We keep losing jobs at small packing halls because they can't fit a fenced palletizing cell. I want a collaborative palletizing robot arm on a pedestal that stands at the end of a line, with people walking past it. It has to carry 30 kg on top of its own gripper at 1600 mm reach, and serve two pallets, one on each side: 1200 x 800, 1200 x 1000 and, for some customers, 1200 x 1200. Stacks go to 2000 mm including the pallet. Cartons are 200 to 400 mm high, of mixed sizes, and some have a tape seam on top. We need seven a minute over two shifts. Conveyors can slope 5° either way, and the gripper must meet the carton square.

The part on the floor should stay within 450 mm wide and 1.1 m long, and the whole station under 420 kg, because some halls are on mezzanines. Floors are concrete. There's a 230 V, 16 A socket, so 3 kW, and air at 6 bar. Expect cardboard dust everywhere. It must stop when it touches someone, and the safety stop has to be PL d. If the power goes, neither arm nor carton may come down. Customers also have their own tools, all made for ISO 9409-1-63-4-M6, so the arm has to take those.

We'll build about 100 a year. Aim for €18,000 build cost each, and keep tooling small enough to pay back in two years. We have our own machining, welding, sheet metal and assembly. Nearby there are foundries for sand and pressure casting, plastics moulders, forges, extruders, gear cutters, platers, printing bureaus and electronics assemblers, so don't feel tied to one way of making things.

## Design

## What 30 kg at 1600 mm asks

Gripper and tool flange weigh about 3.5 kg, each outer wrist joint 2.6, the forearm 9 and the upper arm 26 (estimates). With the arm level, the shoulder axis J2 holds 9.81 × (36.1×1.6 + 2.6×1.47 + 9×1.05 + 26×0.36) ≈ 790 Nm. That is a standing load over two shifts, so rated torque must cover it, not peak.

Standing free, the station would tip. Its weight with a carton resists with 400 × 9.81 × 0.187 = 734 Nm about the edge of a 374 mm wide base. Ballast for a margin of 1.5 would bring the station to about 615 kg without the carton, against 420 allowed. Six M16 floor anchors do the job: even at J2's peak, three pull only (1.5 × 1150 − 734) / (3 × 0.317) ≈ 1 kN each, of some 10 that sound concrete gives. A mezzanine's slab must be checked for depth.

## Reaching the bottom and the top of a stack

The lowest pick is a 200 mm carton on a 144 mm pallet. The far carton on a 1200 x 1000 pallet lies about 1.17 m from the column, taking a 400 x 300 carton and a pallet edge 250 mm from the centreline.

| Choice | Options | Result |
|---|---|---|
| Shoulder height | fixed at 1511 | J2's housing, whose back corner is up to 375 mm from the column's axis, meets stacks above about 1.4 m |
| | fixed at 1750 | gains half as much as the lift at the top, and reaches only 1.0 m at the bottom |
| | **1511 plus 500 lift** | reaches 1.25 m at the bottom, and raises that housing to about 1.9 m |
| Stability | ballast | too heavy |
| | **floor anchors** | keeps the base narrow |
| Grip | separate suction cups | must be set for each carton size |
| | **foam pad with restricted cells** | takes mixed sizes and can follow tape |
| Housings | milled from solid | most metal becomes chips |
| | pressure die cast | three dies for 600 housings a year |
| | **sand cast** | cheap patterns; only seats, mating faces and holes are machined |

The links are 780 and 690 mm, and the wrist offset adds 130: 1600 in all. Five axes would keep the tool plumb. The sixth lets it lean sideways to meet a sloping conveyor.

## A lift inside a 378 mm cabinet

A 170 mm square steel tube, 6 mm thick, slides on two size 25 rails behind it. A 25 x 10 ball screw stands in front. Column, arm and carton weigh about 155 kg, or 1.52 kN. The 3.2 Nm servo gives 3.2 × 2π / 0.01 × 0.9 = 1.8 kN.

With the arm reaching backwards, the guide blocks carry (790 + 1520×0.145) / 0.2 ≈ 5 kN as a couple, shared by two blocks at each height. The mast is bolted and dowelled between its cheeks, so no weld draws the ground rail seats. Rubber buffers end the travel.

## Six joints from three sizes

The cost aim decides this: J1 and J2 share the large joint, J3 has the middle one and J4 to J6 the small one. Each stacks a crossed roller bearing, strain wave gear set, frameless motor, brake, two encoders and drive board round a hollow shaft. Boxed gear units would be wider than the necks, so bare gear sets and bearings are bought apart.

Joint torque is motor torque × ratio × 0.75, capped by the reducer.

| Axis | Needs | Rated / peak | Motor and ratio |
|---|---|---|---|
| Lift | 1.52 kN | 1.8 / 5.4 kN | 3.2 Nm, 10 mm lead |
| J1 | 190 Nm to swing at 2.5 m/s² | 500 / 980 | 7.4 Nm, 100:1 |
| J2 | 790 Nm | 815 / 1150 | 7.4 Nm, 160:1 |
| J3 | 330 Nm | 380 / 800 | 4.2 Nm, 120:1 |
| J4 | 57 Nm, 400 mm carton at 5° | 64 / 113 | 0.75 Nm, 120:1 |
| J5 | 25 Nm, 400 mm carton at 5° and 50 mm off centre | 64 / 113 | same |
| J6 | under 10 Nm, turning a carton | 64 / 113 | same |

J1's output bearing takes the 790 Nm as tilt. Its static limit is 45 kN × 0.055 m = 2475 Nm. The brakes hold 7×160 = 1120 Nm at J2 and 7×120 = 840 at J3.

The arm tubes are Ø120 x 5 and Ø84 x 5. Even if the upper tube's end, bored to 111, took all 790 Nm, it would see 17 MPa; stiffness sets its size. Collars are bonded into the tubes, which avoids welding 6061-T6 and needs no casting pattern for the links.

## Holding a carton when the power goes

Six foam cells of 49 x 44 hold 12,800 mm² × 0.06 MPa = 770 N against 294 N of carton. Braking at 2.5 m/s² tilts a 400 mm carton with 30 × 2.5 × 0.2 = 15 Nm; the pad resists with (770 − 294) × 0.056 = 27, so the load must lie within 40 mm of centre. A 2 mm orifice limits the leak of each uncovered cell. The ejector sits on the valve outlet that is open at rest, so vacuum stays on without current. Dust meets a filter disc in each cell and a straight-through silencer.

In a stop the controller brakes at 2.5 m/s². From 1.5 m/s that takes 0.6 s, so the carton may travel no faster. After 0.6 s the PL d safety relay drops both contactors, the brake supply and the lift drive's torque, and all seven brakes close. Touch is sensed from motor current and from the twist between each joint's two encoders.

## Making a hundred a year

| Pieces | Material | Process and what it asks |
|---|---|---|
| Joint housings, elbow piece | A356 | sand cast, then machined; even walls, cored inside |
| Covers | ABS | injection moulded; three shapes make seven covers per station; 3° draft |
| Motor cases, end shields, spacers, collars, arm base, tool flange | 6061-T6 | turned, so round about one axis |
| Output flanges | 7075-T6 | turned, drilled |
| Hubs, bearing caps, shafts, cable tubes | 42CrMo4 | turned; hub, shaft and tube seats ground |
| Arm tubes | 6061-T6 | sawn, ends bored |
| Column, carriage, foot, head | S235 | cut, welded; then end plates and carriage are faced and drilled |
| Base plate, cheeks, mast | S235 | cut or sawn; seats ground on mast and cheeks |
| Hood, door, frames | DC01, 2 mm | punched or laser cut, bent, powder coated |
| Bridge, lantern, top plate, adapter | 6061-T6 | milled; lantern turned |
| Gripper body | 6063-T6 | own extrusion; the profile carries the chamber |
| Pad | EPDM foam | cut from sheet |

Rails, ball screw, servo, gear sets, motors, bearings, brakes, encoders, valve, ejector and electrical units are bought.

## Cables through the axes

Two 48 V cores and a signal cable run through an energy chain, up the column and through the hollow shafts of J1 to J5, from board to board. Only a signal cable goes on through J6 to the tool. No cable runs along the outside of the arm, but the air hose does: the user leads it to the gripper's valve. The wrist has its own 25 A branch with thinner cores.

## Building and servicing it

Mast and lift go on the base plate first, then the electrics, then the hood is lowered over the column. Each joint is tested on the bench, joined to its neighbour by spigot and socket, and held by radial screws. The covers go on last.

A clear guard comes off from outside for greasing. The rear door and the screen's opening reach the electrics. The lift servo needs the hood unscrewed and raised 40 mm, which is the price of a low roof.

## Check against the brief

None of the changes asked for below is in the model yet. Those for touch and power cuts hold up its release; the longer lift holds up only sales for 1200 x 1200 pallets.

| Target | Verdict |
|---|---|
| 30 kg at 1600 mm | not shown: J2 has only 3% of rated torque spare on estimated weights, so the arm must be weighed, and lightened if J2 needs over 815 Nm |
| 1200 x 800 and 1200 x 1000 pallets, 2000 mm stacks | reach met; J2's housing can swing 375 − 250 = 125 mm over the pallet's edge at 1.9 m, so a path that keeps it off a full stack must be worked out, then tested |
| 1200 x 1200 pallets | missed in part: in the far corner the first layer needs cartons about 340 mm high; the column must be at least 340 − 200 = 140 mm shorter and the lift's stroke as much longer, which makes mast and cabinet taller, so the arm's clearance over the roof has to be worked out |
| Cartons of 200 to 400 mm, mixed, taped | heights met within the pallet limit above; sealing to be tested |
| 5° slope | met at J4 with the load within about 24 mm of centre; from about 8° a 400 mm carton must weigh less than 30 kg |
| Seven a minute | to be tested: at full reach and 1.5 m/s two 90° swings take 4.6 of 8.6 s, and lower speed limits near people may add to that (at 0.6 m/s the swings alone take 8.9 s, so missed while people keep it that slow; the buyer must say how often they pass) |
| Two shifts | life not shown: to be worked out for gear sets, bearings, ball screw and cables, over the years the buyer names |
| 450 mm x 1.1 m | met without battery and air tank: 392 over the louvres, 911 over the door handle; room for those two within the limit has yet to be found |
| 420 kg | 370 kg by estimate; to be weighed with the changes, which may add 50 at most |
| 230 V, 3 kW | to be tested: the controller limits the arm to a mean of 1.2 kW and keeps arm and lift peaks apart, which the test of seven a minute must include; the arm's peak limit, 3 kW at 48 V, must come down to leave room for the supply's losses and the controls |
| Touch stop, PL d | missed at 1.5 m/s, as the arm pushes on for 1.5² / (2 × 2.5) = 0.45 m after a touch; safety scanners, placed where full pallets can't hide anyone, must slow it before anyone is in reach, to a speed found by contact-force tests. Scanners, speed limit, touch sensing and stop circuit must all reach PL d, to be tested and assessed |
| Nothing falls without power | arm joints met by their brakes; the lift's must hold 1520 × 0.01 / (2π) = 2.4 Nm, to be checked on the servo's data sheet; the carton is held only while air pressure lasts, so missed in a long outage that stops the compressor; an air tank with a non-return valve must feed the ejector while a battery for arm, controls and scanners lets the arm brake gently and set the carton down. Both have to be sized for the slowest set-down |
| Dust | to be tested on the gripper's filters and on the lift, as the roof is open round the column |
| ISO 9409-1-63-4-M6 | met in bolt circle, Ø40 recess, pin hole and rim: the flange is Ø84, 4 mm too wide for tools that centre on the standard's Ø80 rim, so its last 8 mm are turned down to that |
| 100 a year, €18,000, small tooling | not costed: build cost and the tooling's payback must be worked out before release; served by three joint sizes, sand casting and turned links, while scanners, battery and tank add cost |

Two more trade-offs: each output hub is ground to its own bearing, and each motor case is reamed with its housing, so either pair is replaced together. Catalogue ratings must be checked against data sheets before ordering.

design.py (build123d, millimetres) builds the pieces and their assembly, and ends with product, the parts list, where each made piece names the folder of its shop programs. Its other words: bodies: what moves as one, the first standing still; joins: how the copies of a body hold; joints: a tree, each at 0 in the pose drawn; stops: copies that meet at the end of a range; couples: gears, screws, belts and cables; cables: drawn only; order: each copy with the way it comes from, and how far; show: about six seconds of the product at work; stands: false if it is held, hung or bolted down; mounted: what a wall, door or bench holds; yearly: how many are made in a year; spec: the ratings, loads, sizes and flows of such a product; drives: what moves each axis; tools: tool points with their payload; unit: two parts of one bought reducer or screw; tolerances: datums, sizes and fits that matter, by piece. Part 1 of 4:

FILE: design.py
"""Collaborative palletizer, 30 kg at 1600 mm: cabinet, lifting column, six-axis arm and foam vacuum gripper."""

import functools
import math
from collections import defaultdict
from dataclasses import dataclass

from build123d import *


# ---------------------------------------------------------------- links and pose
SHOULDER_Z = 1511
UPPER_ARM, FOREARM = 780, 690
TURN, UPPER_ARM_RISE, FOREARM_RISE, WRIST_RISE = 2, 34.5, -58.4, 11
GRIPPER_TURN = -12
STROKE = 500

# ---------------------------------------------------------------- the three sizes of joint
# A joint's z runs from its running gap to its cover
JOINT_SIZES = dict(
    name=("Shoulder", "Elbow", "Wrist"),
    neck=(166, 146, 84),  # diameter of the output neck and of the side stub
    barrel=(173, 152, 91),
    bulge=(117, 104, 58),  # radius of the finned back
    bulge_half=(30, 24, 38),  # degrees to the middle of its corners
    corner=(38, 32, 23),
    step_z=(32, 40, 31),  # the bulge starts here
    crease_z=(52, 54, 51),  # and has its full size here
    stub_z=(96, 89, 73.5),
    stub=(103, 93, 55),
    seam_z=(174, 156, 121),  # height of the slanted cover seam on the axis
    seam_slope=(12, 11, 10),
    top_z=(236, 222, 153),
    top_drop=(14, 16, 3),  # the cover's top falls so far toward the stub
    top_edge=(16, 13, 6),
    fin_pitch=(13, 9.5, 6.5),
    fin_ball=(8, 6, 4),  # diameter of the grooves between the fins
    fin_depth=(3, 2.5, 1.8),
    wall=(6, 5.5, 4.5),
    cover_screw=((4, 12), (4, 12), (3, 10)),
    band=(24, 5, 1.5),  # from the running gap to the neighbour's stub
    socket=(146, 130, 71),
    socket_depth=(19, 19, 12),
    rim_count=(16, 16, 12),
    rim_screw=((6, 20), (5, 16), (3, 12)),
    rim_at=(10, 10, 5.5),  # radial screws from the socket's mouth
    gear_d=(155, 135, 76),  # the neck's bore
    gear_h=(79, 73, 42),  # output bearing, cup and circular spline together
    spline_d=(155, 135, 70),  # of the bare gear sets, sizes 45, 40 and 20
    gear_pcd=(140, 120, 62),
    gear_screw=((6, 70), (5, 65), (3, 30)),
    case_pcd=(140, 120, 68),  # the screws that go into the housing
    case_screw=(None, None, (3, 12)),  # the wrist's motor is as wide as its gear's bolt circle, and has screws of its own
    race=((90, 130, 16), (70, 100, 13), (35, 60, 10)),  # crossed roller bearings CRBH 9016, 7013 and 3510
    roller=(9, 7, 5),
    race_z=(3, 3, 1.5),  # behind the lip of its cap
    abutment=(4, 3, 3),  # height of the shoulders that clamp its rings
    cap_pcd=(142.5, 120, 68),
    cap_screw=((5, 25), (5, 20), (2.5, 14)),  # tightened crosswise to 4.5, 3 and 0.55 N m
    spacer_bore=(118, 104, 52.4),
    spacer_lip=(118, 90, 48),  # its bore behind the output bearing
    flex_d=(114, 101, 51),
    wave_h=(18, 16, 9),
    boss_z=(22, 22, 13),  # face of the cup's boss
    boss_pcd=(60, 50, 24),  # eight screws draw output flange, hub and boss together
    boss_screw=((10, 50), (10, 45), (5, 25)),
    boss_dowel=((6, 40), (6, 40), (3, 20)),
    boss_dowel_pcd=(68, 58, 28),
    dowel=((6, 20), (6, 20), (3, 12)),
    pilot=(36, 32, 16),
    o_rings=((122, 122, 34), (96, 107, 30), (50, 54, 14)),  # bores: behind the output bearing, on both sides of the circular spline, round the flange's pilot
    shaft_seal=((40, 47, 4), (40, 47, 4), (20, 26, 4)),
    tube_seal=((25, 32, 4), (25, 32, 4), (12, 16, 3)),
    web=(14, 9, 5),
    cup=(116, 106, 54),
    case_d=(127, 109, 61),
    case_flange=(8, 8, 10),
    stator_d=(112, 96, 50),
    rotor_d=(80, 70, 35),
    stack=(46, 34, 25),
    end_turn=(5, 4.5, 3.5),  # each tooth has its own coil
    poles=(20, 20, 14),
    shield_h=(11, 14, 8),
    shield_spigot=(5, 5, 2),
    shield_screw=((4, 16), (3, 16), (2.5, 12)),
    bearings=(("Large", "Large", "Middle"), ("Large", "Large", "Middle"), ("Small", "Middle", "Miniature")),  # front, rear and round the cable tube
    shaft_bore=(30, 30, 13),
    shaft_step=(2, 2, 1),  # its two ends are so much thinner than their bearings
    nose_flat=(1, 1, 0.5),
    nose_tip=(5, 5, 2.8),  # stands out of the wave generator
    circlip=((36, 1.75, 4.2), (36, 1.75, 4.2), (18, 1.2, 2.5)),  # DIN 471 for shafts of 38 and 19: the groove's diameter, the ring's thickness and greatest width
    circlip_lug=((5.8, 2.5), (5.8, 2.5), (3.9, 2)),  # height, and the hole for the pliers
    tube=((25, 1.5), (25, 1.5), (12, 1.5)),  # cable tube: diameter and wall
    way=(22, 22, 10),  # the cables' hole in the output flange
    brake_d=(86, 86, 48),
    brake_h=(19, 19, 13),
    brake_screw=((4, 25), (4, 25), (2.5, 18)),
    post=((3, 35), (3, 35), (2.5, 28)),
    post_pcd=(103.5, 103.5, 55.5),
    sink_screw=((3, 45), (3, 45), (2.5, 35)),  # through board and heat sink
    sink_half=(30, 30, 40),  # degrees from the heat sink's middle to its screws
    sink_back=(59.5, 59.5, 36),
    board_d=(112, 112, 68),
    tongue=((72, 46), (72, 46), (43.5, 28)),  # reach and width of the board's power stage, in the bulge
    tracks=((21, 28.5), (21, 28.5), (14.5, 21)),  # radii of the output and motor encoder tracks
    power_d=(4.4, 4.4, 2.7),  # each 48 V core, 6 or 2.5 mm2
    lead_d=(4.4, 4.4, 1.6),  # each of the motor's three leads, 6 or 0.75 mm2
    lead_slot=(16, 16, 8),  # the grommet's seat
    lead_neck=(14, 14, 6),  # and the way from there to the motor case's rim
    channel=(72.5, 64, 37.2),  # the cables rise here between motor and stub
    riser=((91.5, 63), (91.5, 63), (49, 38)),  # and the motor's and the brake's leads here
    plug_r=((22, 43, 64.5, 44, 36), (22, 43, 64.5, 44, 36), (13, 25, 39, 27.5)),  # sockets for stub, tube, motor, brake and the fused branch to the wrist
    plug=((12, 28, 22), (12, 28, 22), (7, 16, 18)),
    pin_hole=(3.2, 3.2, 1.6),  # for the sockets' power pins
)
BEARINGS = {"Large": (40, 52, 7), "Middle": (25, 32, 4), "Small": (20, 27, 4), "Miniature": (12, 18, 4)}  # 6808, 6705, 6704 and 6701
RUNNING_GAP = 1.5
FIN_COUNT = 8
STEP_SLOPE, STUB_BLEND, COVER_DRAFT = 12, 3, 3
COVER_WALL, COVER_SEAT, RECESS_WALL, RECESS_DRAFT = 3, 4, 2, 1
COVER_SCREW_ANGLES = (32, 128, 232, 328)
LEDGE = 2  # of a socket's floor
LIP, WAVE_SPRING, WINDING_GAP, TRACK = 1.5, 1, 1, 0.45
PILOT_H, FLAT, HUB_SCREW, HUB_H = 8, 1, (2.5, 4), 4.5
FLAT_PLAY = 0.3  # of brake disc and motor encoder ring across the shaft's flats; the round centres them
TUBE_FLAT, RING_FOOT = 0.5, 2  # the output encoder ring's seat, and how far the ring reaches under its track
GEAR_COUNT, CASE_ANGLES, SKIRT = 12, (30, 60, 120, 150, 210, 240, 300, 330), 3
DIAMOND_HEAD, DIAMOND_FIT = 6, 0.01  # of the pins that stand in a circular spline or in the tool flange, and the interference of their n6 shanks
PIN_SINK, PIN_PLAY = {3: (4.2, 1), 6: (8.2, 1.5)}, 0.2  # the counterbore for such a pin's collar, which is so much narrower and lower
CAP_GAP, CAP_DRAW = 0.5, 0.3  # from the bearing cap to the output flange, and to the spacer ring
NIP = 0.02  # the hub's seat is ground so much shorter than its own bearing's inner ring measures, within 0.01
CIRCLIP_PLAY = 0.1  # a DIN 471 groove is so much wider than its ring
CORD, GROOVE = 1, (1.3, 0.75)  # the O-rings, and width and depth of their grooves
BOARD_T, READER, READ_GAP, HEAT_PAD_T = 1.6, (6, 6, 4), 1, 0.5
PLUG_ANGLES, READER_ANGLES, BRAKE_PLUG = (0, 270, 180, 115, 90), (90, 315), (6, 8, 12)
SHIELD_ANGLES, POST_ANGLES, DOWEL_ANGLES = (30, 110, 250, 330), (60, 300), (90, 270)
SIGNAL_D, BRAKE_LEAD_D = 3.5, 1.6
SLIP, GLUE, PRESS, PLASTIC_PRESS, BEARING_FIT = 0.04, 0.06, 0.02, 0.08, 0.012  # on the diameter
STRETCH, SEAL_SQUEEZE = 1.025, 0.3  # of rubber in its hole, and of a seal's lip
LEAD_IN, REAMING, DRILL_POINT = 0.6, 0.25, 140
FLAT_HEAD, SUNK = 2.24, 0.3  # an ISO 10642 head in diameters, and how deep it lies

G14, G18 = 13.16, 9.73  # pipe threads G1/4 and G1/8
PITCH = {2.5: 0.45, 3: 0.5, 4: 0.7, 5: 0.8, 6: 1, 8: 1.25, 10: 1.5, 12: 1.75, G18: 0.907, G14: 1.337}
TAP_DRILL = {2.5: 2.05, 3: 2.5, 4: 3.3, 5: 4.2, 6: 5, 8: 6.8, 10: 8.5, 12: 10.2}
CLEAR = {2.5: 2.9, 3: 3.4, 4: 4.5, 5: 5.5, 6: 6.6, 8: 9, 10: 11, 12: 13.5}
HEAD = {2.5: 4.5, 3: 5.5, 4: 7, 5: 8.5, 6: 10, 8: 13, 10: 16, 12: 18}
COUNTERBORE = {3: 6.3, 5: 10, 6: 11}  # DIN 974-1; M3 is 0.2 narrower, which leaves 0.8 of wall in the wrist's motor case
KEY = {2.5: 2, 3: 2.5, 4: 3, 5: 4, 6: 5, 8: 6, 10: 8, 12: 10}


class Size:
    """One column of JOINT_SIZES, and the heights at which its parts follow each other along the axis."""

    def __init__(self, column, taller=0):
        for word, values in JOINT_SIZES.items():
            setattr(self, word, values[column])
        self.seam_z, self.top_z = self.seam_z + taller, self.top_z + taller
        self.race_end, self.pilot_end = self.race_z + self.race[2], self.race_z + PILOT_H
        self.cap_end = self.race_end - CAP_DRAW
        self.seat_z = self.gear_h + self.case_flange
        self.shelf_z = self.seat_z + 2 * self.gear_screw[0] + 2
        self.wave_z = self.gear_h - 1 - self.wave_h
        self.front, self.rear, self.inner = (BEARINGS[name] for name in self.bearings)
        self.floor_z = self.gear_h + 4
        self.front_z = self.floor_z - self.front[2]
        self.seal_z = self.front_z - LIP - self.shaft_seal[2]
        self.nose_end = self.seal_z - 0.5
        self.nose_z = self.nose_end - self.wave_h
        self.tip_z = self.nose_z - self.nose_tip
        self.stack_z = self.floor_z + WINDING_GAP + self.end_turn
        self.stack_end = self.stack_z + self.stack
        self.rear_z = self.stack_end + self.end_turn + WINDING_GAP
        self.case_end = self.rear_z + self.shield_spigot
        self.brake_z = self.rear_z + self.shield_h
        self.board_z = self.brake_z + self.post[1]
        self.track_z = self.board_z - READER[2] - READ_GAP
        self.shaft_end, self.tube_end = self.track_z - HUB_H, self.board_z - READ_GAP - 0.5
        self.spigot_z = -self.band - self.socket_depth + (0.5 if self.band > RUNNING_GAP else 0)
        self.tube_d, self.tube_bore = self.tube[0] - SLIP, self.tube[0] - 2 * self.tube[1]
        self.nose, self.tail = self.front[0] - self.shaft_step, self.rear[0] - self.shaft_step
        self.rotor_seat = self.front[0] * 1.1
        self.shield_pcd = (self.case_d + self.stator_d) / 2
        self.brake_pcd = self.brake_d - HEAD[self.brake_screw[0]] - 1.5
        self.boss_r = HEAD[self.cover_screw[0]] / 2 + 2


SHOULDER, ELBOW, WRIST = SIZES = [Size(column) for column in range(3)]
BEND_TALLER = 14  # the elbow piece, than the elbow's housing
ELBOW_BEND = Size(1, BEND_TALLER)

# ---------------------------------------------------------------- arm base, tubes and tool flange
PLATE_Z, PLATE_T, PLATE_PILOT, PLATE_BOLTS = 1288, 22, 90, 138
BASE_PCD, BASE_FLOOR, BASE_DOWEL = 120, 14, (8, 40)
SERVICE_Z, SERVICE_D = 25, 16  # the socket at the back of the arm base
CONNECTOR_D, CONNECTOR_H = 32, 50  # the arm's connector in the column's head
UPPER_TUBE, FORE_TUBE = (120, 5), (84, 5)
COLLAR_DISC, COLLAR_FLARE = 6, 14
COLLAR_LAP, LAP_LAND, LAP_TAPER, BOND_LINE = 80, 6, 30, 0.15
TUBE_SKIM = 0.5  # bored out of each tube end
TOOL_LENGTH = 52  # from the last running gap to the flange face
TOOL_PCD, TOOL_RECESS, TOOL_PIN = 63, 40, 6  # ISO 9409-1-63-4-M6
TOOL_RIM = (80, 8)  # diameter, h8, and length of the rim on which some tools centre
TOOL_BUTTON_Z, TOOL_BUTTON_ANGLES, TOOL_BUTTON_D, TOOL_BEZEL = -28, (40, 95), 10, 12.5
TOOL_SOCKET_Z, TOOL_ROOM = -31, 52

# ---------------------------------------------------------------- gripper; x along it, z = 0 under its body
GRIP_L, GRIP_W, GRIP_H, GRIP_R = 148, 112, 50, 12
CAP_T, GASKET_T, PAD_T = 14, 1, 18
CAP_CREST, CAP_NOTCH = (72, 4), (10, 3.5)  # width and height of the raised middle; width and depth of the screws' notches
PAD_PLATE_T, CAP_LIFT, PLENUM_D, FILTER = 2, 0.3, 22, (32, 0.5)
CAP_SCREWS = [(y, z) for y in (-47, 47) for z in (8, 41)]
ADAPTER_L, ADAPTER_T, ADAPTER_SCREWS = 108, 15, (92, 66)
SIDE_SLOT_Z = 24
CHAMBER = (40, 36, 26, 45)  # half width and height of its sides, and of its middle
CELLS, CELL_PITCH, CELL, ORIFICE = (3, 2), (55.5, 50), (49, 44), 2  # they hold 770 N at 0.6 bar of vacuum
EJECTOR_D, EJECTOR_L, EJECTOR_Z, GRIP_FLOOR = 19, 96, 33, 4
MUFFLER, MUFFLER_Y, DUCT = (14, 22, 104), 29, (10, 20)  # the exhaust silencer's bore, outside and length; width and depth of the ways to and from it
PORT_X, SENSE_Y, SUCTION_PLUG = 64, -20, 8
VALVE_X, VALVE_Z, VALVE = -7, 49, (46, 22, 35)  # middle of its underside; length, thickness, height
OUTLET_X, OUTLET_TURN, ELBOW_FITTING = 9, 170, (19, 24)  # rise and reach of the hose elbows
VALVE_SCREWS, VALVE_SCREW_Z, EXHAUST_PITCH = 20, 7, 36

# ---------------------------------------------------------------- column and lift
COLUMN, COLUMN_WALL, COLUMN_R = 170, 6, 10
COLUMN_HOLE, COLUMN_HOLE_Z = 46, 1214
PLATE = 20  # base, mast, foot and head plates and bridge
FOOT_Z, TONGUE, SCREW_X = 75, (185, 120), 145
FACING = 1  # milled off the plates where they locate something
HEAD_T, CARRIAGE_T, CARRIAGE_W, CARRIAGE_H = PLATE - FACING, 14, 292, 278
RAIL_Y, RAIL_Z, RAIL_L, RAIL_PITCH, RAIL = 118, 70, 820, 60, (23, 22)  # size 25 profile rail
BLOCK, BLOCK_HOLES, GUIDE_H, BLOCK_Z = (48, 84), 35, 40, (135, 335)
MAST_W, MAST_TOP, CHEEK_T, RAIL_SEAT = 300, 890, 12, (36, 0.4)
MAST_BOLTS = (110, 140, 6)  # height of the first, pitch and count
MAST_DOWEL, MAST_DOWEL_Z, PIN, RAIL_PIN_Z = (8, 20), (180, 740), (6, 20), (140, 480, 850)
CHEEK_X = (-260, 60, 200)  # rear edge, front edge above the bridge and below it
BRIDGE_Z, BRIDGE_L, DOWEL_FLOAT = 629, 106, 3
LANTERN_D, LANTERN_H, SERVO_PILOT, SERVO_PCD = 104, 85, 70, 90  # 80 mm servo flange
BALL_SCREW_D, LEAD, JOURNAL = 25, 10, 17
NUT_D, NUT_L, NUT_FLANGE, NUT_FLATS, NUT_PCD, NUT_ANGLES = 40, 62, (62, 12), 48, 51, (-45, 0, 45, 135, 180, 225)  # DIN 69051-5 form B
NUT_SEAT_X = 105  # the tongue is faced from here to its tip
SUPPORT_D, SUPPORT_FLANGE, SUPPORT_PCD, FIXED_H, FLOATING_H = 44, 66, 55, 15, 9
ANVIL_WAY = 30  # through the base plate, for the sleeve that backs the floating bearing's inner ring as the ball screw is pressed in
LOWER_BUFFER, UPPER_BUFFER = (75, 12, 47), (50, 10, 52)  # diameter, stud and place to each side
CREEP = 20  # the switches mark so much at each end of the stroke
WAY_Y, WAY_Z, WAY_D, LOOP_D = 112, 54, 28, 11.6  # cable ways
CHAIN, CHAIN_FIXED, CHAIN_MOVING, CHAIN_SCREWS = (15, 25), (60, 560), (-40, 200), 32  # the energy chain's section, and x and height of its ends

# ---------------------------------------------------------------- cabinet
CAB_REAR, CAB_FRONT, CAB_W, CAB_H, CAB_R = -602, 274, 378, 903, 50
SLOPE_RUN, SLOPE_FALL = 152, 300
SHEET = 2
LOUVRE, LOUVRE_X, LOUVRE_Z, LOUVRE_PITCH, LOUVRE_GROUP = (76, 20, 7), -270, 254, 30, 186
FAN_X, FAN_Z, FAN_HOLE, FAN_SCREWS, FAN = 155, 752, 118, 125, (140, 25)
FOOT_SCREW_X, FOOT_SCREW_PITCH, FOOT_SCREW_Z, FOOT_HOLE = -540, 195, 9, 6
COLUMN_GAP, NOTCH_X, NOTCH_D = 5, 120, 68
JAMB, LINTEL, SILL = 30, 52, 32
RECESS, RECESS_LIP = 14, 20  # of the frame inside the open end
GUARD_T, GUARD_PLAY, GUARD_PITCH = 4, 3, 240
DOOR_W, DOOR_Z, DOOR_LAP = 280, (125, 578), 20
KEYHOLE, HANDLE_Z, HANDLE = (9, 10), 520, (96, 10, 28)
SCREEN, SCREEN_AT, BUTTON_AT, BUTTON_PITCH = (262, 180), 185, 48, 56  # along the slope
INLET, HOOD_STUD, DOOR_STUD, EARTH_SCREWS = (-145, 70), (140, 70), (100, 170), [(-510, 150), (-510, -90)]
PORT_Z, PORT_PITCH = 70, 46  # the sockets for the cell, under the door
PANEL_T, PANEL_Z, PANEL_EARTH = 4, (80, 860), (100, 620)


# ================================================================ features that many pieces share
DOWN = (Align.CENTER, Align.CENTER, Align.MAX)
UP = (Align.CENTER, Align.CENTER, Align.MIN)


def polar(radius, degrees):
    return radius * math.cos(math.radians(degrees)), radius * math.sin(math.radians(degrees))


def tan(degrees):
    return math.tan(math.radians(degrees))


def facing(at, out):
    """A place on a face; its z points out of the metal."""
    return Location(Plane(at, z_dir=out))


def on_circle(pcd, angles, z, out):
    return [facing((*polar(pcd / 2, angle), z), (0, 0, out)) for angle in angles]


def bolt_circle(pcd, count, z, out, start=0):
    return on_circle(pcd, [start + 360 * k / count for k in range(count)], z, out)


def radial_ring(d, count, z):
    """Places round a cylinder about z, half a pitch off its x."""
    angles = [360 * (k + 0.5) / count for k in range(count)]
    return [facing((*polar(d / 2, a), z), (*polar(1, a), 0)) for a in angles]


def corners(length, width):
    return [(u * length / 2, v * width / 2) for u, v in ((1, 1), (-1, 1), (-1, -1), (1, -1))]


@dataclass
class Holes:
    """Like holes. A tapped one is drilled three pitches deeper than its thread; sink is a counterbore's diameter and depth, cone a countersink's diameter."""

    places: list
    d: float
    depth: float
    tapped: bool = False
    through: bool = False
    sink: tuple = None
    cone: float = 0
    reamed: bool = False
    fine: float = 0  # the pitch, if it is not the coarse one
    above: float = 0  # on a slanted or blended face the hole starts so far above its place

    @property
    def pitch(self):
        return self.fine or PITCH[self.d]

    @property
    def tap_drill(self):
        return self.d - self.fine if self.fine else TAP_DRILL[self.d]

    @property
    def drilled(self):
        return self.depth + (3 * self.pitch if self.tapped and not self.through else 0)

    def seats(self):
        """Where the screws' heads bear."""
        return [place * Pos(0, 0, -self.sink[1] if self.sink else -SUNK if self.cone else 0) for place in self.places]

    def threads(self):
        return [{"male": False, "d": self.d, "pitch": self.pitch, "from": place.position, "to": (place * Pos(0, 0, -self.depth)).position} for place in self.places]


def drill(*groups):
    for holes in groups:
        steps = [(holes.d, holes.depth)]
        if holes.drilled > holes.depth:
            steps.append((holes.tap_drill, holes.drilled))
        if holes.sink:
            steps.append(holes.sink)
        with Locations(*[place * Pos(0, 0, holes.above) for place in holes.places]):
            for d, depth in steps:
                Cylinder(d / 2, depth + holes.above, align=DOWN, mode=Mode.SUBTRACT)
            if holes.reamed:
                r, bottom = (holes.d - REAMING) / 2, -holes.depth - LEAD_IN
                add(turned([(0, 0), (r, 0), (r, bottom), (0, bottom - r / tan(DRILL_POINT / 2))]), mode=Mode.SUBTRACT)
            if holes.cone:
                add(turned([(0, -holes.cone / 2), (holes.cone / 2 + SUNK, SUNK), (holes.cone / 2 + SUNK, STUB_BLEND), (0, STUB_BLEND)]), mode=Mode.SUBTRACT)


def chamfered(points):
    """The corners of an outline; a third number is the chamfer on that corner, or if negative its radius, which is left to round."""
    out = []
    for k, (u, v, *size) in enumerate(points):
        if not size or size[0] < 0:
            out.append((u, v))
            continue
        for other in (points[k - 1], points[(k + 1) % len(points)]):
            share = size[0] / math.dist((u, v), other[:2])
            out.append((u + (other[0] - u) * share, v + (other[1] - v) * share))
    return out


def coves(points):
    return [(u, v, -size[0]) for u, v, *size in points if size and size[0] < 0]


def section(points):
    """The half section of a turned piece, as radii and heights."""
    with BuildSketch(Plane.XZ) as half:
        Polygon(*chamfered(points), align=None)
        for u, v, radius in coves(points):
            fillet(half.vertices().sort_by_distance((u, v, 0))[0], radius)
    return half.sketch


def ring(bore, outside, z0, z1, edge=0):
    """Half section of a plain ring."""
    size = (edge,) if edge else ()
    return [(bore / 2, z0, *size), (outside / 2, z0, *size), (outside / 2, z1, *size), (bore / 2, z1, *size)]


def turned(points):
    with BuildPart() as piece:
        revolve(section(points), Axis.Z)
    return piece.part


def make_cap_screw(d, length):
    """ISO 4762."""
    tip = min(0.12 * d, 0.6)
    with BuildPart() as screw:
        revolve(section([(0, -length), (d / 2, -length, tip), (d / 2, 0), (HEAD[d] / 2, 0), (HEAD[d] / 2, d, d / 10), (0, d)]), Axis.Z)
        with BuildSketch(Plane.XY.offset(d)):
            RegularPolygon(KEY[d] / 2, 6, major_radius=False)
        extrude(amount=-0.55 * d, mode=Mode.SUBTRACT)
    return screw.part


def make_countersunk_screw(d, length):
    """ISO 10642."""
    head = FLAT_HEAD * d / 2
    with BuildPart() as screw:
        revolve(section([(0, -length), (d / 2, -length, d / 10), (d / 2, d / 2 - head), (head, 0), (0, 0)]), Axis.Z)
        with BuildSketch():
            RegularPolygon(0.31 * d, 6, major_radius=False)
        extrude(amount=-0.4 * d, mode=Mode.SUBTRACT)
    return screw.part


def make_set_screw(d, length):
    """ISO 4026."""
    with BuildPart() as screw:
        revolve(section([(0, -length), (d / 2, -length, d / 8), (d / 2, 0), (0, 0)]), Axis.Z)
        with BuildSketch():
            RegularPolygon(d / 4, 6, major_radius=False)
        extrude(amount=-length / 2, mode=Mode.SUBTRACT)
    return screw.part


def make_nut(d, flats, height):
    with BuildPart() as nut:
        with BuildSketch():
            RegularPolygon(flats / 2, 6, major_radius=False)
            Circle(d / 2, mode=Mode.SUBTRACT)
        extrude(amount=height)
    return nut.part


def make_button_screw(d, length):
    """ISO 7380."""
    with BuildPart() as screw:
        with BuildSketch(Plane.XZ):
            with BuildLine():
                Polyline((0.4 * d, 0.55 * d), (0, 0.55 * d), (0, -length), (0.38 * d, -length), (d / 2, 0.12 * d - length), (d / 2, 0), (0.95 * d, 0), (0.95 * d, 0.08 * d))
                RadiusArc((0.4 * d, 0.55 * d), (0.95 * d, 0.08 * d), d)
            make_face()
        revolve(axis=Axis.Z)
        with BuildSketch(Plane.XY.offset(0.55 * d)):
            RegularPolygon(0.3 * d, 6, major_radius=False)
        extrude(amount=-0.35 * d, mode=Mode.SUBTRACT)
    return screw.part


# ================================================================ joint housings and covers
def barrel_outline(j, z, inset=0, back=0):
    """Round toward the stub, with two flanks that run out to the finned back; back thickens the wall there."""
    front, rear, corner = j.barrel / 2 - inset, j.bulge - inset - back, j.corner - inset
    middle, reach = 180 - j.bulge_half, rear - corner
    flank = middle - math.degrees(math.acos((front - corner) / reach))
    centre = Vector(polar(reach, middle))
    start, turn, bend, end = Vector(polar(front, flank)), *(centre + Vector(polar(corner, a)) for a in (flank, (flank + middle) / 2, middle))
    across = lambda p: (p.X, -p.Y)
    with BuildSketch(Plane.XY.offset(z)) as outline:
        with BuildLine():
            ThreePointArc(across(start), (front, 0), start)
            Line(start, turn)
            ThreePointArc(turn, bend, end)
            ThreePointArc(end, (-rear, 0), across(end))
            ThreePointArc(across(end), across(bend), across(turn))
            Line(across(turn), across(start))
        make_face()
    return outline.sketch


def seam_height(j, x):
    return j.seam_z + x * tan(j.seam_slope)


def seam_plane(j, above=0):
    return Plane((0, 0, j.seam_z + above), x_dir=(1, 0, tan(j.seam_slope)), z_dir=(-tan(j.seam_slope), 0, 1))


def stub_mouth(j):
    """The mouth of the side socket; its z points out, its x along the joint."""
    return Location(Plane((j.stub, 0, j.stub_z), x_dir=(0, 0, 1), z_dir=(1, 0, 0)))


NECK_MOUTH = Location(Plane((0, 0, 0), x_dir=(1, 0, 0), z_dir=(0, 0, -1)))


def socket_section(j):
    """What is bored away for a neighbour's spigot."""
    r = j.socket / 2
    return [(0, -j.socket_depth), (r, -j.socket_depth), (r, -LEAD_IN), (r + LEAD_IN, 0), (0, 0)]


def rim_holes(j, mouth):
    d = j.rim_screw[0]
    return Holes([mouth * p for p in radial_ring(j.neck, j.rim_count, -j.rim_at)], CLEAR[d], (j.neck - j.socket) / 2 + 1, through=True, cone=FLAT_HEAD * d + 2 * SUNK)


def spigot_holes(j, mouth_z):
    return Holes(radial_ring(j.socket, j.rim_count, mouth_z - j.rim_at), j.rim_screw[0], (j.socket - j.cup) / 2 + 0.5, tapped=True, through=True)


def fin_grooves(j):
    """Centres of the grooves between the fins, evenly spaced round the back."""
    pitch = math.degrees(j.fin_pitch / j.bulge)
    return [polar(j.bulge - j.fin_depth + j.fin_ball / 2, 180 + pitch * (k - (FIN_COUNT - 1) / 2)) for k in range(FIN_COUNT)]


def cover_screw_spots(j):
    """The four screws stand close inside the outline, two on the round and two on the flanks."""
    rim = barrel_outline(j, 0, j.boss_r + 0.8).wire()
    spots = [rim.distance_to_with_closest_points(Edge.make_line((0, 0, 0), polar(2 * j.bulge, a)))[1] for a in COVER_SCREW_ANGLES]
    return [(round(p.X, 1), round(p.Y, 1)) for p in spots]


def cover_threads(j):
    d, length = j.cover_screw
    return Holes([Pos(x, y, seam_height(j, x)) for x, y in cover_screw_spots(j)], d, length - COVER_SEAT + 2.5 * PITCH[d], tapped=True, above=1)


def gear_places(j, z):
    """The screws that hold spacer and circular spline on the motor case."""
    return bolt_circle(j.gear_pcd, GEAR_COUNT, z, -1, 180 / GEAR_COUNT)


def case_places(j, z):
    """The screws that hold the motor case in the housing; in the large joints they are the gear's."""
    return on_circle(j.case_pcd, CASE_ANGLES, z, -1) if j.case_screw else gear_places(j, z)


def shelf_threads(j):
    return Holes(case_places(j, j.seat_z), j.gear_screw[0], j.shelf_z - j.seat_z, tapped=True, through=True)


def case_dowel_holes(j, z0, z1, sink=None):
    """Two pins stand in the motor case's flange and tie it to the housing; the holes are reamed through both."""
    return Holes(on_circle(j.case_pcd, DOWEL_ANGLES, z0, -1), j.dowel[0], z1 - z0, reamed=True, through=True, sink=sink)


def spline_dowel_places(j, z):
    """The same pins clock the circular spline by their diamond heads, and its rim centres it; at the wrist it has two of its own."""
    return bolt_circle(j.gear_pcd, 2, z, -1, 0 if j.case_screw else DOWEL_ANGLES[0])


@functools.cache
def housing_skin(j, stock=0):
    """The outside of a housing; stock is what the casting has more on its three machined faces."""
    r, top = j.neck / 2, j.top_z
    with BuildPart() as skin:
        loft([barrel_outline(j, j.step_z, (j.barrel - j.neck) / 2 + 0.4), barrel_outline(j, j.crease_z)], ruled=True)
        extrude(barrel_outline(j, j.crease_z), top - j.crease_z)
        under = [(r - 1, 0), (r - 1, j.step_z), (r + 3, j.step_z + 3), (2 * r, j.step_z + 3 + (r - 3) * tan(STEP_SLOPE)), (2 * r, 0)]
        revolve(section(under), Axis.Z, mode=Mode.SUBTRACT)
        with Locations((0, 0, -stock)):
            Cylinder(r, j.crease_z + stock, align=UP)
        with Locations(stub_mouth(j) * Pos(0, 0, stock) * Rot(0, 0, 90)):
            Cylinder(r, j.stub + stock, align=DOWN)
        on_stub = lambda p: abs(math.hypot(p.Y, p.Z - j.stub_z) - r) < 0.01 and p.X < j.stub - 1
        split(bisect_by=seam_plane(j, stock), keep=Keep.BOTTOM)
        fillet([e for e in skin.edges() if e.geom_type != GeomType.LINE and all(on_stub(e @ t) for t in (0.1, 0.5, 0.9))], STUB_BLEND)
    return skin.part


@functools.cache
def housing_room(j, driven):
    """The cored inside, running out through neck, stub and seam."""
    r, past = j.neck / 2, 30
    floor = j.shelf_z if driven else j.crease_z + j.wall
    with BuildPart() as room:
        extrude(barrel_outline(j, floor, j.wall, j.fin_depth), j.top_z + past - floor)
        with Locations(stub_mouth(j) * Pos(0, 0, past) * Rot(0, 0, 90)):
            Cylinder(j.socket / 2 - LEDGE, j.stub + past, align=DOWN)
        Cylinder(r - 0.5, floor, align=UP, mode=Mode.SUBTRACT)
        # a pocket lightens the foot of the bulge
        inner, outer = r - 0.5, j.bulge - j.wall - j.fin_depth - 2
        if driven and outer - inner > 12:
            with BuildSketch(Plane.XY.offset(j.crease_z)):
                SlotArc(Edge.make_circle((inner + outer) / 2, start_angle=180 - j.bulge_half, end_angle=180 + j.bulge_half), outer - inner)
            extrude(amount=floor + 1 - j.crease_z)
        with Locations(*[(x, y, seam_height(j, x) - 2 * j.cover_screw[1]) for x, y in cover_screw_spots(j)]):
            Cylinder(j.boss_r, j.top_z, align=UP, mode=Mode.SUBTRACT)
        if driven:
            seat, bore = j.gear_d / 2 - LEDGE, j.case_d / 2 - LEDGE
            revolve(section([(0, -past), (seat, -past), (seat, j.seat_z - LEDGE), (bore, j.seat_z - LEDGE), (bore, floor + 1), (0, floor + 1)]), Axis.Z)
            # a notch in the shelf lets the motor's leads pass as it goes in, with room for their bend
            with BuildSketch(Plane.XY.offset(j.seat_z - LEDGE - 1)):
                RectangleRounded(j.case_d / 2 + 5 * j.lead_d + 2, j.lead_slot + 5, 2, align=(Align.MAX, Align.CENTER))
            extrude(amount=floor + 2 + LEDGE - j.seat_z)
        else:
            with Locations((0, 0, -past)):
                Cylinder(j.socket / 2 - LEDGE - 1, floor + past + 1, align=UP)
    return room.part


def gear_seat_section(j):
    """The reducer's seat, H7, and the clearance for the motor case."""
    seat, bore = j.gear_d / 2, j.case_d / 2 + 0.5
    return [(0, 0), (seat + LEAD_IN, 0), (seat, LEAD_IN), (seat, j.seat_z), (bore, j.seat_z), (bore, j.shelf_z + 1), (0, j.shelf_z + 1)]


def housing_holes(j, driven):
    neck = [shelf_threads(j), case_dowel_holes(j, j.seat_z, j.shelf_z)] if driven else [rim_holes(j, NECK_MOUTH)]
    return [rim_holes(j, stub_mouth(j)), cover_threads(j), *neck]


def housing(j, driven=True):
    """A joint's housing; undriven it is the elbow piece, whose neck is a second socket."""
    with BuildPart() as shell:
        add(housing_skin(j))
        add(housing_room(j, driven), mode=Mode.SUBTRACT)
        with Locations(stub_mouth(j), *([] if driven else [NECK_MOUTH])):
            add(turned(socket_section(j)), mode=Mode.SUBTRACT)
        if driven:
            revolve(section(gear_seat_section(j)), Axis.Z, mode=Mode.SUBTRACT)
        with Locations(*[(x, y, j.step_z) for x, y in fin_grooves(j)]):
            Cylinder(j.fin_ball / 2, j.top_z, align=UP, mode=Mode.SUBTRACT)
        drill(*housing_holes(j, driven))
    return shell.part


def cover_body(j, wall):
    """The cover's outside, or with a wall the room in it."""
    low, high = seam_height(j, -j.bulge) - 1, j.top_z + 1
    back = j.fin_depth - 1 if wall else 0
    crest, rim = -j.bulge / 2, j.barrel / 2
    crown = (rim - crest) ** 2 / (2 * j.top_drop)
    with BuildPart() as body:
        loft([barrel_outline(j, low, wall - 0.5, back), barrel_outline(j, high, wall - 0.5 + (high - low) * tan(COVER_DRAFT), back)], ruled=True)
        with Locations(Pos(crest, 0, j.top_z - crown) * Rot(90, 0, 0)):
            Cylinder(crown - wall, 2 * j.barrel, mode=Mode.INTERSECT)
        fillet(body.faces().sort_by(Axis.Z)[-1].edges(), j.top_edge - wall)
    return body.part


def cover_screw_seats(j):
    return [Pos(x, y, seam_height(j, x) + COVER_SEAT) for x, y in cover_screw_spots(j)]


def screw_recesses(j, wall):
    """A slot for each screw's head, open to the side; with a wall, the boss round it."""
    rim, width = barrel_outline(j, 0).wire(), HEAD[j.cover_screw[0]] + 0.8 + 2 * wall
    with BuildPart() as recesses:
        for seat in cover_screw_seats(j):
            x, y, z = seat.position
            out = rim.distance_to_with_closest_points(Vertex(x, y, 0))[1] - Vector(x, y)
            with BuildSketch(Plane((x, y, z - 4 * wall), x_dir=out, z_dir=(0, 0, 1))) as slot:
                SlotCenterPoint((10, 0), (20, 0), width)
            extrude(slot.sketch, j.top_z - z + 10, taper=-RECESS_DRAFT)
    return recesses.part


@functools.cache
def cover_skin(j):
    with BuildPart() as skin:
        add(cover_body(j, 0))
        split(bisect_by=seam_plane(j), keep=Keep.TOP)
        lean = j.top_z - seam_height(j, -j.bulge)
        for x, y in fin_grooves(j):
            with Locations(facing((x, y, j.top_z - lean), Vector(-x, -y, 0).normalized() * tan(COVER_DRAFT) + Vector(0, 0, 1))):
                Cylinder(j.fin_ball / 2, 2.2 * lean, mode=Mode.SUBTRACT)
        add(screw_recesses(j, 0), mode=Mode.SUBTRACT)
    return skin.part


def cover(j):
    with BuildPart() as room:
        add(cover_body(j, COVER_WALL))
        add(screw_recesses(j, RECESS_WALL), mode=Mode.SUBTRACT)
    with BuildPart() as cap:
        add(cover_skin(j))
        add(room.part, mode=Mode.SUBTRACT)
        bore = CLEAR[j.cover_screw[0]] / 2
        with Locations(*cover_screw_seats(j)):
            Cone(bore + 2 * COVER_SEAT * tan(RECESS_DRAFT), bore, 2 * COVER_SEAT, align=DOWN, mode=Mode.SUBTRACT)
    return cap.part


# ================================================================ inside a joint
def output_flange_section(j):
    """Its boss bears on the hub, and clamps the output bearing's inner ring."""
    r, bore = j.socket / 2 - SLIP / 2, j.tube_d / 2 + GLUE / 2
    band = [(r, -j.band), (j.neck / 2, -j.band, 0.4), (j.neck / 2, -RUNNING_GAP, 0.4), (r, -RUNNING_GAP)] if j.band > RUNNING_GAP else []
    pilot, lip, boss = j.pilot / 2 - SLIP / 2, j.way / 2, j.race[0] / 2 + j.abutment
    return [(lip, -j.web, 0.5), (j.cup / 2, -j.web), (j.cup / 2, j.spigot_z, 0.5), (r, j.spigot_z, LEAD_IN), *band, (r, -CAP_GAP, 0.3), (boss, -CAP_GAP), (boss, j.race_z, 0.3), (pilot, j.race_z),
            (pilot, j.pilot_end, LEAD_IN), (bore, j.pilot_end, 0.4), (bore, 2 - j.web), (lip, 2 - j.web)]


def pilot_groove(j):
    """Root diameter, from and to."""
    return j.pilot - 2 * GROOVE[1], j.race_z + PILOT_H / 2, j.race_z + PILOT_H / 2 + GROOVE[0]


def face_groove(bore, z, out):
    """For an O-ring of that bore, in a face that looks along out."""
    revolve(section(ring(bore, bore + 2 * GROOVE[0], *sorted((z, z - out * GROOVE[1])))), Axis.Z, mode=Mode.SUBTRACT)


def boss_places(j, z, out):
    return bolt_circle(j.boss_pcd, 8, z, out, 22.5)


def boss_dowel_places(j, z, out):
    """Two dowels stand in the hub, each between two screws, and reach into the output flange and the cup's boss."""
    return bolt_circle(j.boss_dowel_pcd, 2, z, out)


def boss_dowel_end(j):
    return (j.race_z + j.boss_z + j.boss_dowel[1]) / 2


def boss_ways(j, z0, z1):
    """For the screws and dowels, through the output flange or the hub."""
    return [Holes(boss_places(j, z1, 1), CLEAR[j.boss_screw[0]], z1 - z0, through=True), Holes(boss_dowel_places(j, z1, 1), j.boss_dowel[0], z1 - z0, reamed=True, through=True)]


def output_flange(j):
    root, z0, z1 = pilot_groove(j)
    with BuildPart() as flange:
        revolve(section(output_flange_section(j)), Axis.Z)
        revolve(section(ring(root, j.pilot, z0, z1)), Axis.Z, mode=Mode.SUBTRACT)
        drill(*boss_ways(j, -j.web, j.race_z), spigot_holes(j, -j.band))
    return flange.part


def hub_seat(j):
    """Diameter, from and to of the output bearing's ground seat."""
    return j.race[0] + BEARING_FIT, j.race_z, j.race_end - NIP


def output_hub_section(j):
    (d, z0, z1), bore, shoulder = hub_seat(j), j.pilot / 2, j.race[0] / 2 + j.abutment
    return [(bore, z0, LEAD_IN), (d / 2, z0, 0.4), (d / 2, z1), (shoulder, z1, 0.2), (shoulder, j.boss_z, 0.3), (bore, j.boss_z, LEAD_IN)]


def output_hub(j):
    with BuildPart() as hub:
        revolve(section(output_hub_section(j)), Axis.Z)
        drill(*boss_ways(j, j.race_z, j.boss_z))
    return hub.part


def bearing_cap_section(j):
    """Seats the output bearing's outer ring, and clamps it against the spacer ring. It stands clear of that, so its screws draw on the bearing alone."""
    seat, lip, outside = (j.race[1] + BEARING_FIT) / 2, j.race[1] / 2 - j.abutment, (j.gear_d - SLIP) / 2
    return [(lip, 0, 0.3), (outside, 0, 0.4), (outside, j.cap_end, 0.4), (seat, j.cap_end, 0.4), (seat, j.race_z), (lip, j.race_z)]


def cap_screw_holes(j):
    d = j.cap_screw[0]
    return Holes(bolt_circle(j.cap_pcd, GEAR_COUNT, 0, -1), CLEAR[d], j.cap_end, through=True, sink=(HEAD[d] + 0.5, d + 0.5))


def bearing_cap(j):
    with BuildPart() as cap:
        revolve(section(bearing_cap_section(j)), Axis.Z)
        drill(cap_screw_holes(j))
    return cap.part


def cable_tube_section(j):
    return ring(j.tube_bore, j.tube_d, 2 - j.web, j.tube_end, 0.4)


def tube_flat_length(j):
    """The flat clocks the output encoder ring, and lets it slide 1 mm further than it sits."""
    return j.tube_end - j.track_z + RING_FOOT + 1


def cable_tube(j):
    with BuildPart() as tube:
        revolve(section(cable_tube_section(j)), Axis.Z)
        with Locations((-j.tube_d / 2, 0, j.tube_end)):
            Box(2 * TUBE_FLAT, j.tube_d, tube_flat_length(j), align=DOWN, mode=Mode.SUBTRACT)
    return tube.part


def gear_screw_ways(j, z0, z1):
    return Holes(gear_places(j, z0), CLEAR[j.gear_screw[0]], z1 - z0, through=True)


def spacer_ring_section(j):
    """Stands round the cup. A lip backs an output bearing that is smaller than the cup, and a skirt centres a circular spline that is smaller than the neck's bore."""
    bore, outside, lip, pilot = j.spacer_bore / 2, (j.gear_d - SLIP) / 2, j.spacer_lip / 2, j.spline_d / 2
    front = [(bore, j.boss_z), (lip, j.boss_z)] if lip < bore else []
    rear = [(outside, j.wave_z + SKIRT, 0.4), (pilot, j.wave_z + SKIRT, 0.4), (pilot, j.wave_z)] if pilot < outside else [(outside, j.wave_z, 0.4)]
    return [(lip, j.race_end, 0.2), (outside, j.race_end, 0.4), *rear, (bore, j.wave_z, 0.2), *front]


def spacer_ring_holes(j):
    """The gear's screws, sunk behind the output bearing, and the threads for the bearing cap."""
    (d, length), (cap, cap_length) = j.gear_screw, j.cap_screw
    head_z = (j.gear_h if j.case_screw else j.seat_z) + 2 * d - length
    return [Holes(gear_places(j, j.race_end), CLEAR[d], j.wave_z - j.race_end, through=True, sink=(COUNTERBORE[d], head_z - j.race_end)),
            Holes(bolt_circle(j.cap_pcd, GEAR_COUNT, j.race_end, -1), cap, cap_screw_holes(j).sink[1] + cap_length - j.race_end + 2 * PITCH[cap], tapped=True)]


def spacer_ring(j):
    with BuildPart() as spacer:
        revolve(section(spacer_ring_section(j)), Axis.Z)
        face_groove(j.o_rings[0], j.race_end, -1)
        face_groove(j.o_rings[1], j.wave_z, 1)
        drill(*spacer_ring_holes(j))
    return spacer.part


def motor_case_section(j):
    """The boss for the front bearing and the shaft seal reaches into the wave generator."""
    flange, outside, seat, stator = j.gear_d / 2 - SLIP / 2, j.case_d / 2, (j.front[1] - BEARING_FIT) / 2, j.stator_d / 2 + GLUE / 2
    boss, seal, rib = j.front[1] / 2 + 3, j.shaft_seal[1] / 2, j.front_z - LIP
    return [(seal, j.seal_z, 0.4), (boss, j.seal_z, 0.4), (boss, j.gear_h), (flange, j.gear_h, 0.4), (flange, j.seat_z, LEAD_IN), (outside, j.seat_z), (outside, j.case_end, LEAD_IN),
            (stator, j.case_end, 0.4), (stator, j.stack_z), (stator - 1, j.stack_z), (stator - 1, j.floor_z), (seat, j.floor_z, 0.4), (seat, j.front_z),
            (seal - 0.5, j.front_z), (seal - 0.5, rib, 0.1), (seal, rib)]


def lead_z(j):
    return j.stack_end + j.lead_d / 2 + 0.3


def lead_outlet(j):
    """On the motor case's outside; its x runs toward the rim."""
    return Plane((*polar(j.case_d / 2, PLUG_ANGLES[2]), lead_z(j)), x_dir=(0, 0, 1), z_dir=(*polar(1, PLUG_ANGLES[2]), 0))


def lead_slot(j):
    """Outline and depth. It is open to the rim, so that the stator slides in with its leads; the end shield closes it."""
    with BuildSketch() as slot:
        Circle(j.lead_slot / 2)
        SlotCenterPoint((j.lead_slot / 2, 0), (0, 0), j.lead_neck)
    return slot.sketch, (j.case_d - j.stator_d) / 2 + 1


def motor_case_holes(j):
    """The threads for the end shield, then the holes in the flange."""
    (d, length), gear = j.shield_screw, j.gear_screw[0]
    ends = Holes(on_circle(j.shield_pcd, SHIELD_ANGLES, j.case_end, 1), d, length - j.shield_h + j.shield_spigot + 2 * PITCH[d], tapped=True)
    if not j.case_screw:
        return [ends, gear_screw_ways(j, j.gear_h, j.seat_z), case_dowel_holes(j, j.gear_h, j.seat_z, PIN_SINK[j.dowel[0]])]
    return [ends, Holes(case_places(j, j.gear_h), CLEAR[gear], j.case_flange, through=True, sink=(COUNTERBORE[gear], j.case_flange + 2 * gear - j.case_screw[1])),
            case_dowel_holes(j, j.gear_h, j.seat_z), Holes(gear_places(j, j.gear_h), gear, 2 * gear + 1.5 * PITCH[gear], tapped=True),
            Holes(spline_dowel_places(j, j.gear_h), j.dowel[0], j.dowel[1] / 2, reamed=True, sink=PIN_SINK[j.dowel[0]])]


def motor_case(j):
    slot, depth = lead_slot(j)
    with BuildPart() as case:
        revolve(section(motor_case_section(j)), Axis.Z)
        face_groove(j.o_rings[1], j.gear_h, -1)
        extrude(lead_outlet(j) * slot, -depth, mode=Mode.SUBTRACT)
        drill(*motor_case_holes(j))
    return case.part


def shaft_seats(j):
    """Diameter, from and to of the ground seats: wave generator, shaft seal with front bearing, and rear bearing."""
    return [(j.nose, j.tip_z, j.nose_end), (j.front[0] + BEARING_FIT, j.nose_end, j.floor_z), (j.rear[0] + BEARING_FIT, j.rear_z, j.rear_z + j.rear[2] + 1)]

def motor_shaft_section(j):
    (nose, _, _), (front, _, _), (rear, _, tail_z) = ((d / 2, z0, z1) for d, z0, z1 in shaft_seats(j))
    bore, rotor, tail, pocket, floor = j.shaft_bore / 2, j.rotor_seat / 2, j.tail / 2, (j.inner[1] - BEARING_FIT) / 2, j.shaft_end - j.inner[2]
    collar, relief = max(rotor, j.rear[0] / 2) + 1, j.inner[1] / 2 - 1
    shoulder = [(relief, floor), (relief, floor - 1), (bore, floor - 1)] if relief > bore else [(bore, floor)]
    seal, seal_end = j.tube_seal[1] / 2, j.tip_z + j.tube_seal[2]
    return [(seal, j.tip_z, 0.3), (nose, j.tip_z, 0.4), (nose, j.nose_end), (front, j.nose_end, 0.3), (front, j.floor_z), (rotor, j.floor_z, 0.3), (rotor, j.stack_end),
            (collar, j.stack_end), (collar, j.rear_z, 0.4), (rear, j.rear_z), (rear, tail_z, 0.2), (tail, tail_z), (tail, j.shaft_end, 0.4),
            (pocket, j.shaft_end, 0.3), (pocket, floor), *shoulder, (bore, seal_end, 0.3), (seal, seal_end)]


def shaft_flats(j):
    """Diameter, depth, from and to: the pair of flats that drives the wave generator, and the pair that carries brake disc and encoder ring."""
    return [(j.nose, j.nose_flat, j.tip_z, j.nose_end - 1), (j.tail, FLAT, j.brake_z, j.shaft_end)]


def circlip_groove(j):
    """Root diameter, from and to."""
    root, thickness, _ = j.circlip
    return root, j.nose_z - thickness - CIRCLIP_PLAY, j.nose_z


def motor_shaft(j):
    root, *flanks = circlip_groove(j)
    with BuildPart() as shaft:
        revolve(section(motor_shaft_section(j)), Axis.Z)
        revolve(section(ring(root, j.nose, *flanks)), Axis.Z, mode=Mode.SUBTRACT)
        for d, flat, z0, z1 in shaft_flats(j):
            with Locations((0, d / 2, z0), (0, -d / 2, z0)):
                Box(d, 2 * flat, z1 - z0, align=UP, mode=Mode.SUBTRACT)
    return shaft.part


def flatted_bore(d, z0, z1, play, flat_play, flat=FLAT):
    with BuildSketch(Plane.XY.offset(z0)) as bore:
        Circle(d / 2 + play / 2)
        Rectangle(2 * d, d - 2 * flat + flat_play, mode=Mode.INTERSECT)
    extrude(bore.sketch, z1 - z0, mode=Mode.SUBTRACT)


def end_shield_section(j):
    """The rear bearing slides in its seat, on a wave spring."""
    seat, spigot, lip, floor = (j.rear[1] + BEARING_FIT) / 2, j.stator_d / 2, j.rear[1] / 2 - 2.5, j.rear_z + j.rear[2] + WAVE_SPRING
    return [(seat, j.rear_z, 0.4), (spigot, j.rear_z, 0.4), (spigot, j.case_end), (j.case_d / 2, j.case_end, 0.3), (j.case_d / 2, j.brake_z, 0.4), (lip, j.brake_z, 0.3),
            (lip, floor), (seat, floor)]


def post_places(j, z):
    return on_circle(j.post_pcd, POST_ANGLES, z, 1)


def sink_places(j, z):
    return on_circle(j.post_pcd, (180 - j.sink_half, 180 + j.sink_half), z, 1)


def end_shield_holes(j):
    plate = j.shield_h - j.shield_spigot
    return [Holes(on_circle(j.shield_pcd, SHIELD_ANGLES, j.brake_z, 1), CLEAR[j.shield_screw[0]], plate, through=True),
            Holes(bolt_circle(j.brake_pcd, 3, j.brake_z, 1, 90), j.brake_screw[0], j.shield_h, tapped=True, through=True),
            Holes(post_places(j, j.brake_z) + sink_places(j, j.brake_z), j.post[0], j.shield_h if j.post_pcd < j.stator_d else plate, tapped=True, through=True)]


def end_shield(j):
    with BuildPart() as shield:
        revolve(section(end_shield_section(j)), Axis.Z)
        drill(*end_shield_holes(j))
    return shield.part


def sink_outline(j):
    """Beside the brake, under the board's power stage."""
    (x, y), rim = polar(j.post_pcd / 2, 180 - j.sink_half), j.post[0] + 1.5
    with BuildSketch() as outline:
        with Locations((-j.sink_back, 0)):
            Rectangle(j.sink_back + x + rim, 2 * (y + rim), align=(Align.MIN, Align.CENTER))
        Circle(j.brake_d / 2 + 0.7, mode=Mode.SUBTRACT)
        fillet(outline.vertices(), 1.5)
    return outline.sketch


def sink_holes(j, height):
    return Holes(sink_places(j, height), CLEAR[j.sink_screw[0]], height, through=True)


def sink_height(j):
    return j.post[1] - HEAT_PAD_T


def heat_sink(j):
    """Leads the transistors' heat into the end shield, and so by the motor case into the finned housing."""
    with BuildPart() as sink:
        extrude(sink_outline(j), sink_height(j))
        chamfer(sink.faces().sort_by(Axis.Z)[-1].edges(), LEAD_IN)
        drill(sink_holes(j, sink_height(j)))
    return sink.part


def heat_pad(j):
    """Conducts heat and insulates."""
    with BuildPart() as pad:
        extrude(sink_outline(j), HEAT_PAD_T)
        drill(sink_holes(j, HEAT_PAD_T))
    return pad.part


def board_hole(j):
    return j.way + 2


def pin_pitch(j):
    return j.plug[1] / 3


def board_outline(j):
    with BuildSketch() as outline:
        Circle(j.board_d / 2)
        Rectangle(*j.tongue, align=(Align.MAX, Align.CENTER))
        fillet(outline.vertices().filter_by(lambda corner: corner.X < 0), 3)
    return outline.sketch


def board_screw_places(j, z):
    return post_places(j, z) + sink_places(j, z)


def drive_board(j):
    with BuildPart() as board:
        with BuildSketch():
            add(board_outline(j))
            Circle(board_hole(j) / 2, mode=Mode.SUBTRACT)
            with Locations(*board_screw_places(j, 0)):
                Circle(j.post[0] / 2 + 0.1, mode=Mode.SUBTRACT)
            stub, tube, motor, _, *branch = plug_places(j)
            for places, size, pins in (([stub, tube], j, (-1, 1)), ([motor], j, (-1, 0, 1)), (branch, WRIST, (-1, 1))):
                for place in places:
                    with Locations(*[place * Pos(0, k * pin_pitch(size), -BOARD_T) for k in pins]):
                        Circle(size.pin_hole / 2, mode=Mode.SUBTRACT)
        extrude(amount=BOARD_T)
    return board.part


def reader_spots(j):
    """The two read heads under the board, over the output track and the motor track."""
    return [polar(r, a) for r, a in zip(j.tracks, READER_ANGLES)]


def plug_places(j):
    """The sockets on the board: toward the stub, toward the cable tube, motor, brake and, on the large one, the wrist's branch."""
    return [Rot(0, 0, a) * Pos(r, 0, BOARD_T) for r, a in zip(j.plug_r, PLUG_ANGLES)]


# ---------------------------------------------------------------- bought for a joint
def boss_threads(j):
    d, length = j.boss_screw
    return Holes(boss_places(j, j.boss_z, -1), d, length - j.web - j.boss_z + 2 * PITCH[d], tapped=True, through=True)


def race_vee(j, r):
    middle, size = (j.race_z + j.race_end) / 2, j.roller / math.sqrt(2)
    return [(r, j.race_z), (r, middle - size), (r + size, middle), (r, middle + size), (r, j.race_end)]


def make_outer_race(j):
    bore, outside, _ = j.race
    return turned([*race_vee(j, (bore + outside) / 4 + 0.05)[::-1], (outside / 2, j.race_z, 0.4), (outside / 2, j.race_end, 0.4)])


def make_inner_race(j):
    bore, outside, _ = j.race
    return turned([(bore / 2, j.race_z, 0.4), *race_vee(j, (bore + outside) / 4), (bore / 2, j.race_end, 0.4)])


def make_circular_spline(j):
    with BuildPart() as spline:
        revolve(section(ring(j.flex_d + 0.6, j.spline_d - SLIP, j.wave_z, j.gear_h, 0.4)), Axis.Z)
        drill(gear_screw_ways(j, j.wave_z, j.gear_h), Holes(spline_dowel_places(j, j.wave_z), j.dowel[0], j.gear_h - j.wave_z, through=True))
    return spline.part


def make_flexspline(j):
    """The flexible cup; its boss has a pilot and the clamp ring, whose holes are blind and let no grease out."""
    cup, bore, pilot, boss = j.flex_d / 2, j.tube[0] / 2 + 0.5, j.pilot / 2 - SLIP / 2, j.boss_pcd / 2 + j.boss_screw[0]
    z, top = j.boss_z, j.boss_z + boss_threads(j).depth + 1.5
    with BuildPart() as flex:
        revolve(section([(bore, z - 3), (pilot, z - 3, 0.4), (pilot, z), (boss, z), (boss, z + 1), (cup, z + 1), (cup, j.gear_h - 1), (cup - 1, j.gear_h - 1), (cup - 1, z + 2),
                         (boss, z + 2), (boss, top), (bore, top)]), Axis.Z)
        drill(boss_threads(j), Holes(boss_dowel_places(j, z, -1), j.boss_dowel[0], boss_dowel_end(j) - z + 1))
    return flex.part


def make_shaft_seal(bore, outside, width):
    """Its lip points to the grease, at z = 0."""
    r, case = bore / 2, (outside + PLASTIC_PRESS) / 2
    return turned([(r - SEAL_SQUEEZE, 0.8), (r + 0.2, 0.3), (r + 0.6, 0.5), (r + 1, width - 1), (case - 0.7, width - 1), (case - 0.7, 0), (case, 0), (case, width, 0.2), (r + 0.4, width)])


def make_o_ring(bore):
    """As it lies in its groove, about its middle plane."""
    with BuildPart() as o_ring:
        Torus((bore + GROOVE[0]) / 2, CORD / 2)
    return o_ring.part


def make_wave_generator(j):
    rim, hub, top, mouth = j.flex_d / 2 - 1.2, j.nose / 2 + 4, j.gear_h - 1, j.nose / 2
    with BuildPart() as wave:
        revolve(section([(0, j.nose_z), (hub, j.nose_z), (hub, j.wave_z), (rim, j.wave_z, 0.5), (rim, top, 0.5), (0.75 * rim, top), (0.75 * rim, j.nose_end),
                         (mouth, j.nose_end, 0.3), (mouth, j.nose_end - 1), (0, j.nose_end - 1)]), Axis.Z)
        flatted_bore(j.nose, j.nose_z, j.nose_end, -PRESS, -PRESS, j.nose_flat)
    return wave.part


def make_circlip(j):
    """Keeps the wave generator on its shoulder against the gear's thrust. As it sits in its groove; it tapers to half its width at the lugs."""
    (root, thickness, width), (lug, hole) = j.circlip, j.circlip_lug
    with BuildPart() as circlip:
        with BuildSketch():
            with Locations((-width / 4, 0)):
                Circle(root / 2 + 0.75 * width)
            eyes = [((root + lug) / 2 - 0.5, side * (lug + hole) / 2) for side in (-1, 1)]
            with Locations(*eyes):
                Circle(lug / 2)
                Circle(hole / 2, mode=Mode.SUBTRACT)
            Circle(root / 2, mode=Mode.SUBTRACT)
            Rectangle(root, hole + 1, align=(Align.MIN, Align.CENTER), mode=Mode.SUBTRACT)
        extrude(amount=-thickness)
    return circlip.part


def make_stator(j):
    bore, iron, z0, z1 = j.rotor_d / 2 + 0.6, j.stator_d / 2, j.stack_z, j.stack_end
    return turned([(bore, z0), (bore + 1.5, z0), (bore + 1.5, z0 - j.end_turn, 1.5), (iron - 2, z0 - j.end_turn, 1.5), (iron - 2, z0), (iron, z0), (iron, z1), (iron - 2, z1),
                   (iron - 2, z1 + j.end_turn, 1), (bore + 1.5, z1 + j.end_turn, 1.5), (bore + 1.5, z1), (bore, z1)])


def make_rotor(j):
    """A steel sleeve with a magnet for each pole."""
    with BuildPart() as rotor:
        revolve(section(ring(j.rotor_seat + GLUE, j.rotor_d, j.stack_z, j.stack_end)), Axis.Z)
        with Locations((0, 0, j.stack_z)), PolarLocations(j.rotor_d / 2, j.poles):
            Box(j.rotor_d / 10, j.rotor_d / 25, j.stack, align=UP, mode=Mode.SUBTRACT)
    return rotor.part


def ball_track(r, width):
    return [(r, 0.3 * width), (r - TRACK, 0.3 * width + TRACK), (r - TRACK, 0.7 * width - TRACK), (r, 0.7 * width)]


def make_inner_ring(bore, outside, width):
    r = (bore + 0.32 * (outside - bore)) / 2
    return turned([(bore / 2, 0), (r, 0), *ball_track(r, width), (r, width), (bore / 2, width)])


def make_outer_ring(bore, outside, width):
    """With the balls and seals."""
    seal, face, r = (bore + 0.32 * (outside - bore)) / 2 + 0.05, (outside - 0.32 * (outside - bore)) / 2, outside / 2
    return turned([(seal, 0.3), (face, 0.3), (face, 0), (r, 0), (r, width), (face, width), (face, width - 0.3), (seal, width - 0.3), *reversed(ball_track(seal, width))])


def make_wave_spring(j):
    return turned(ring(j.rear[1] - 3.8, j.rear[1] - 0.3, 0, WAVE_SPRING))
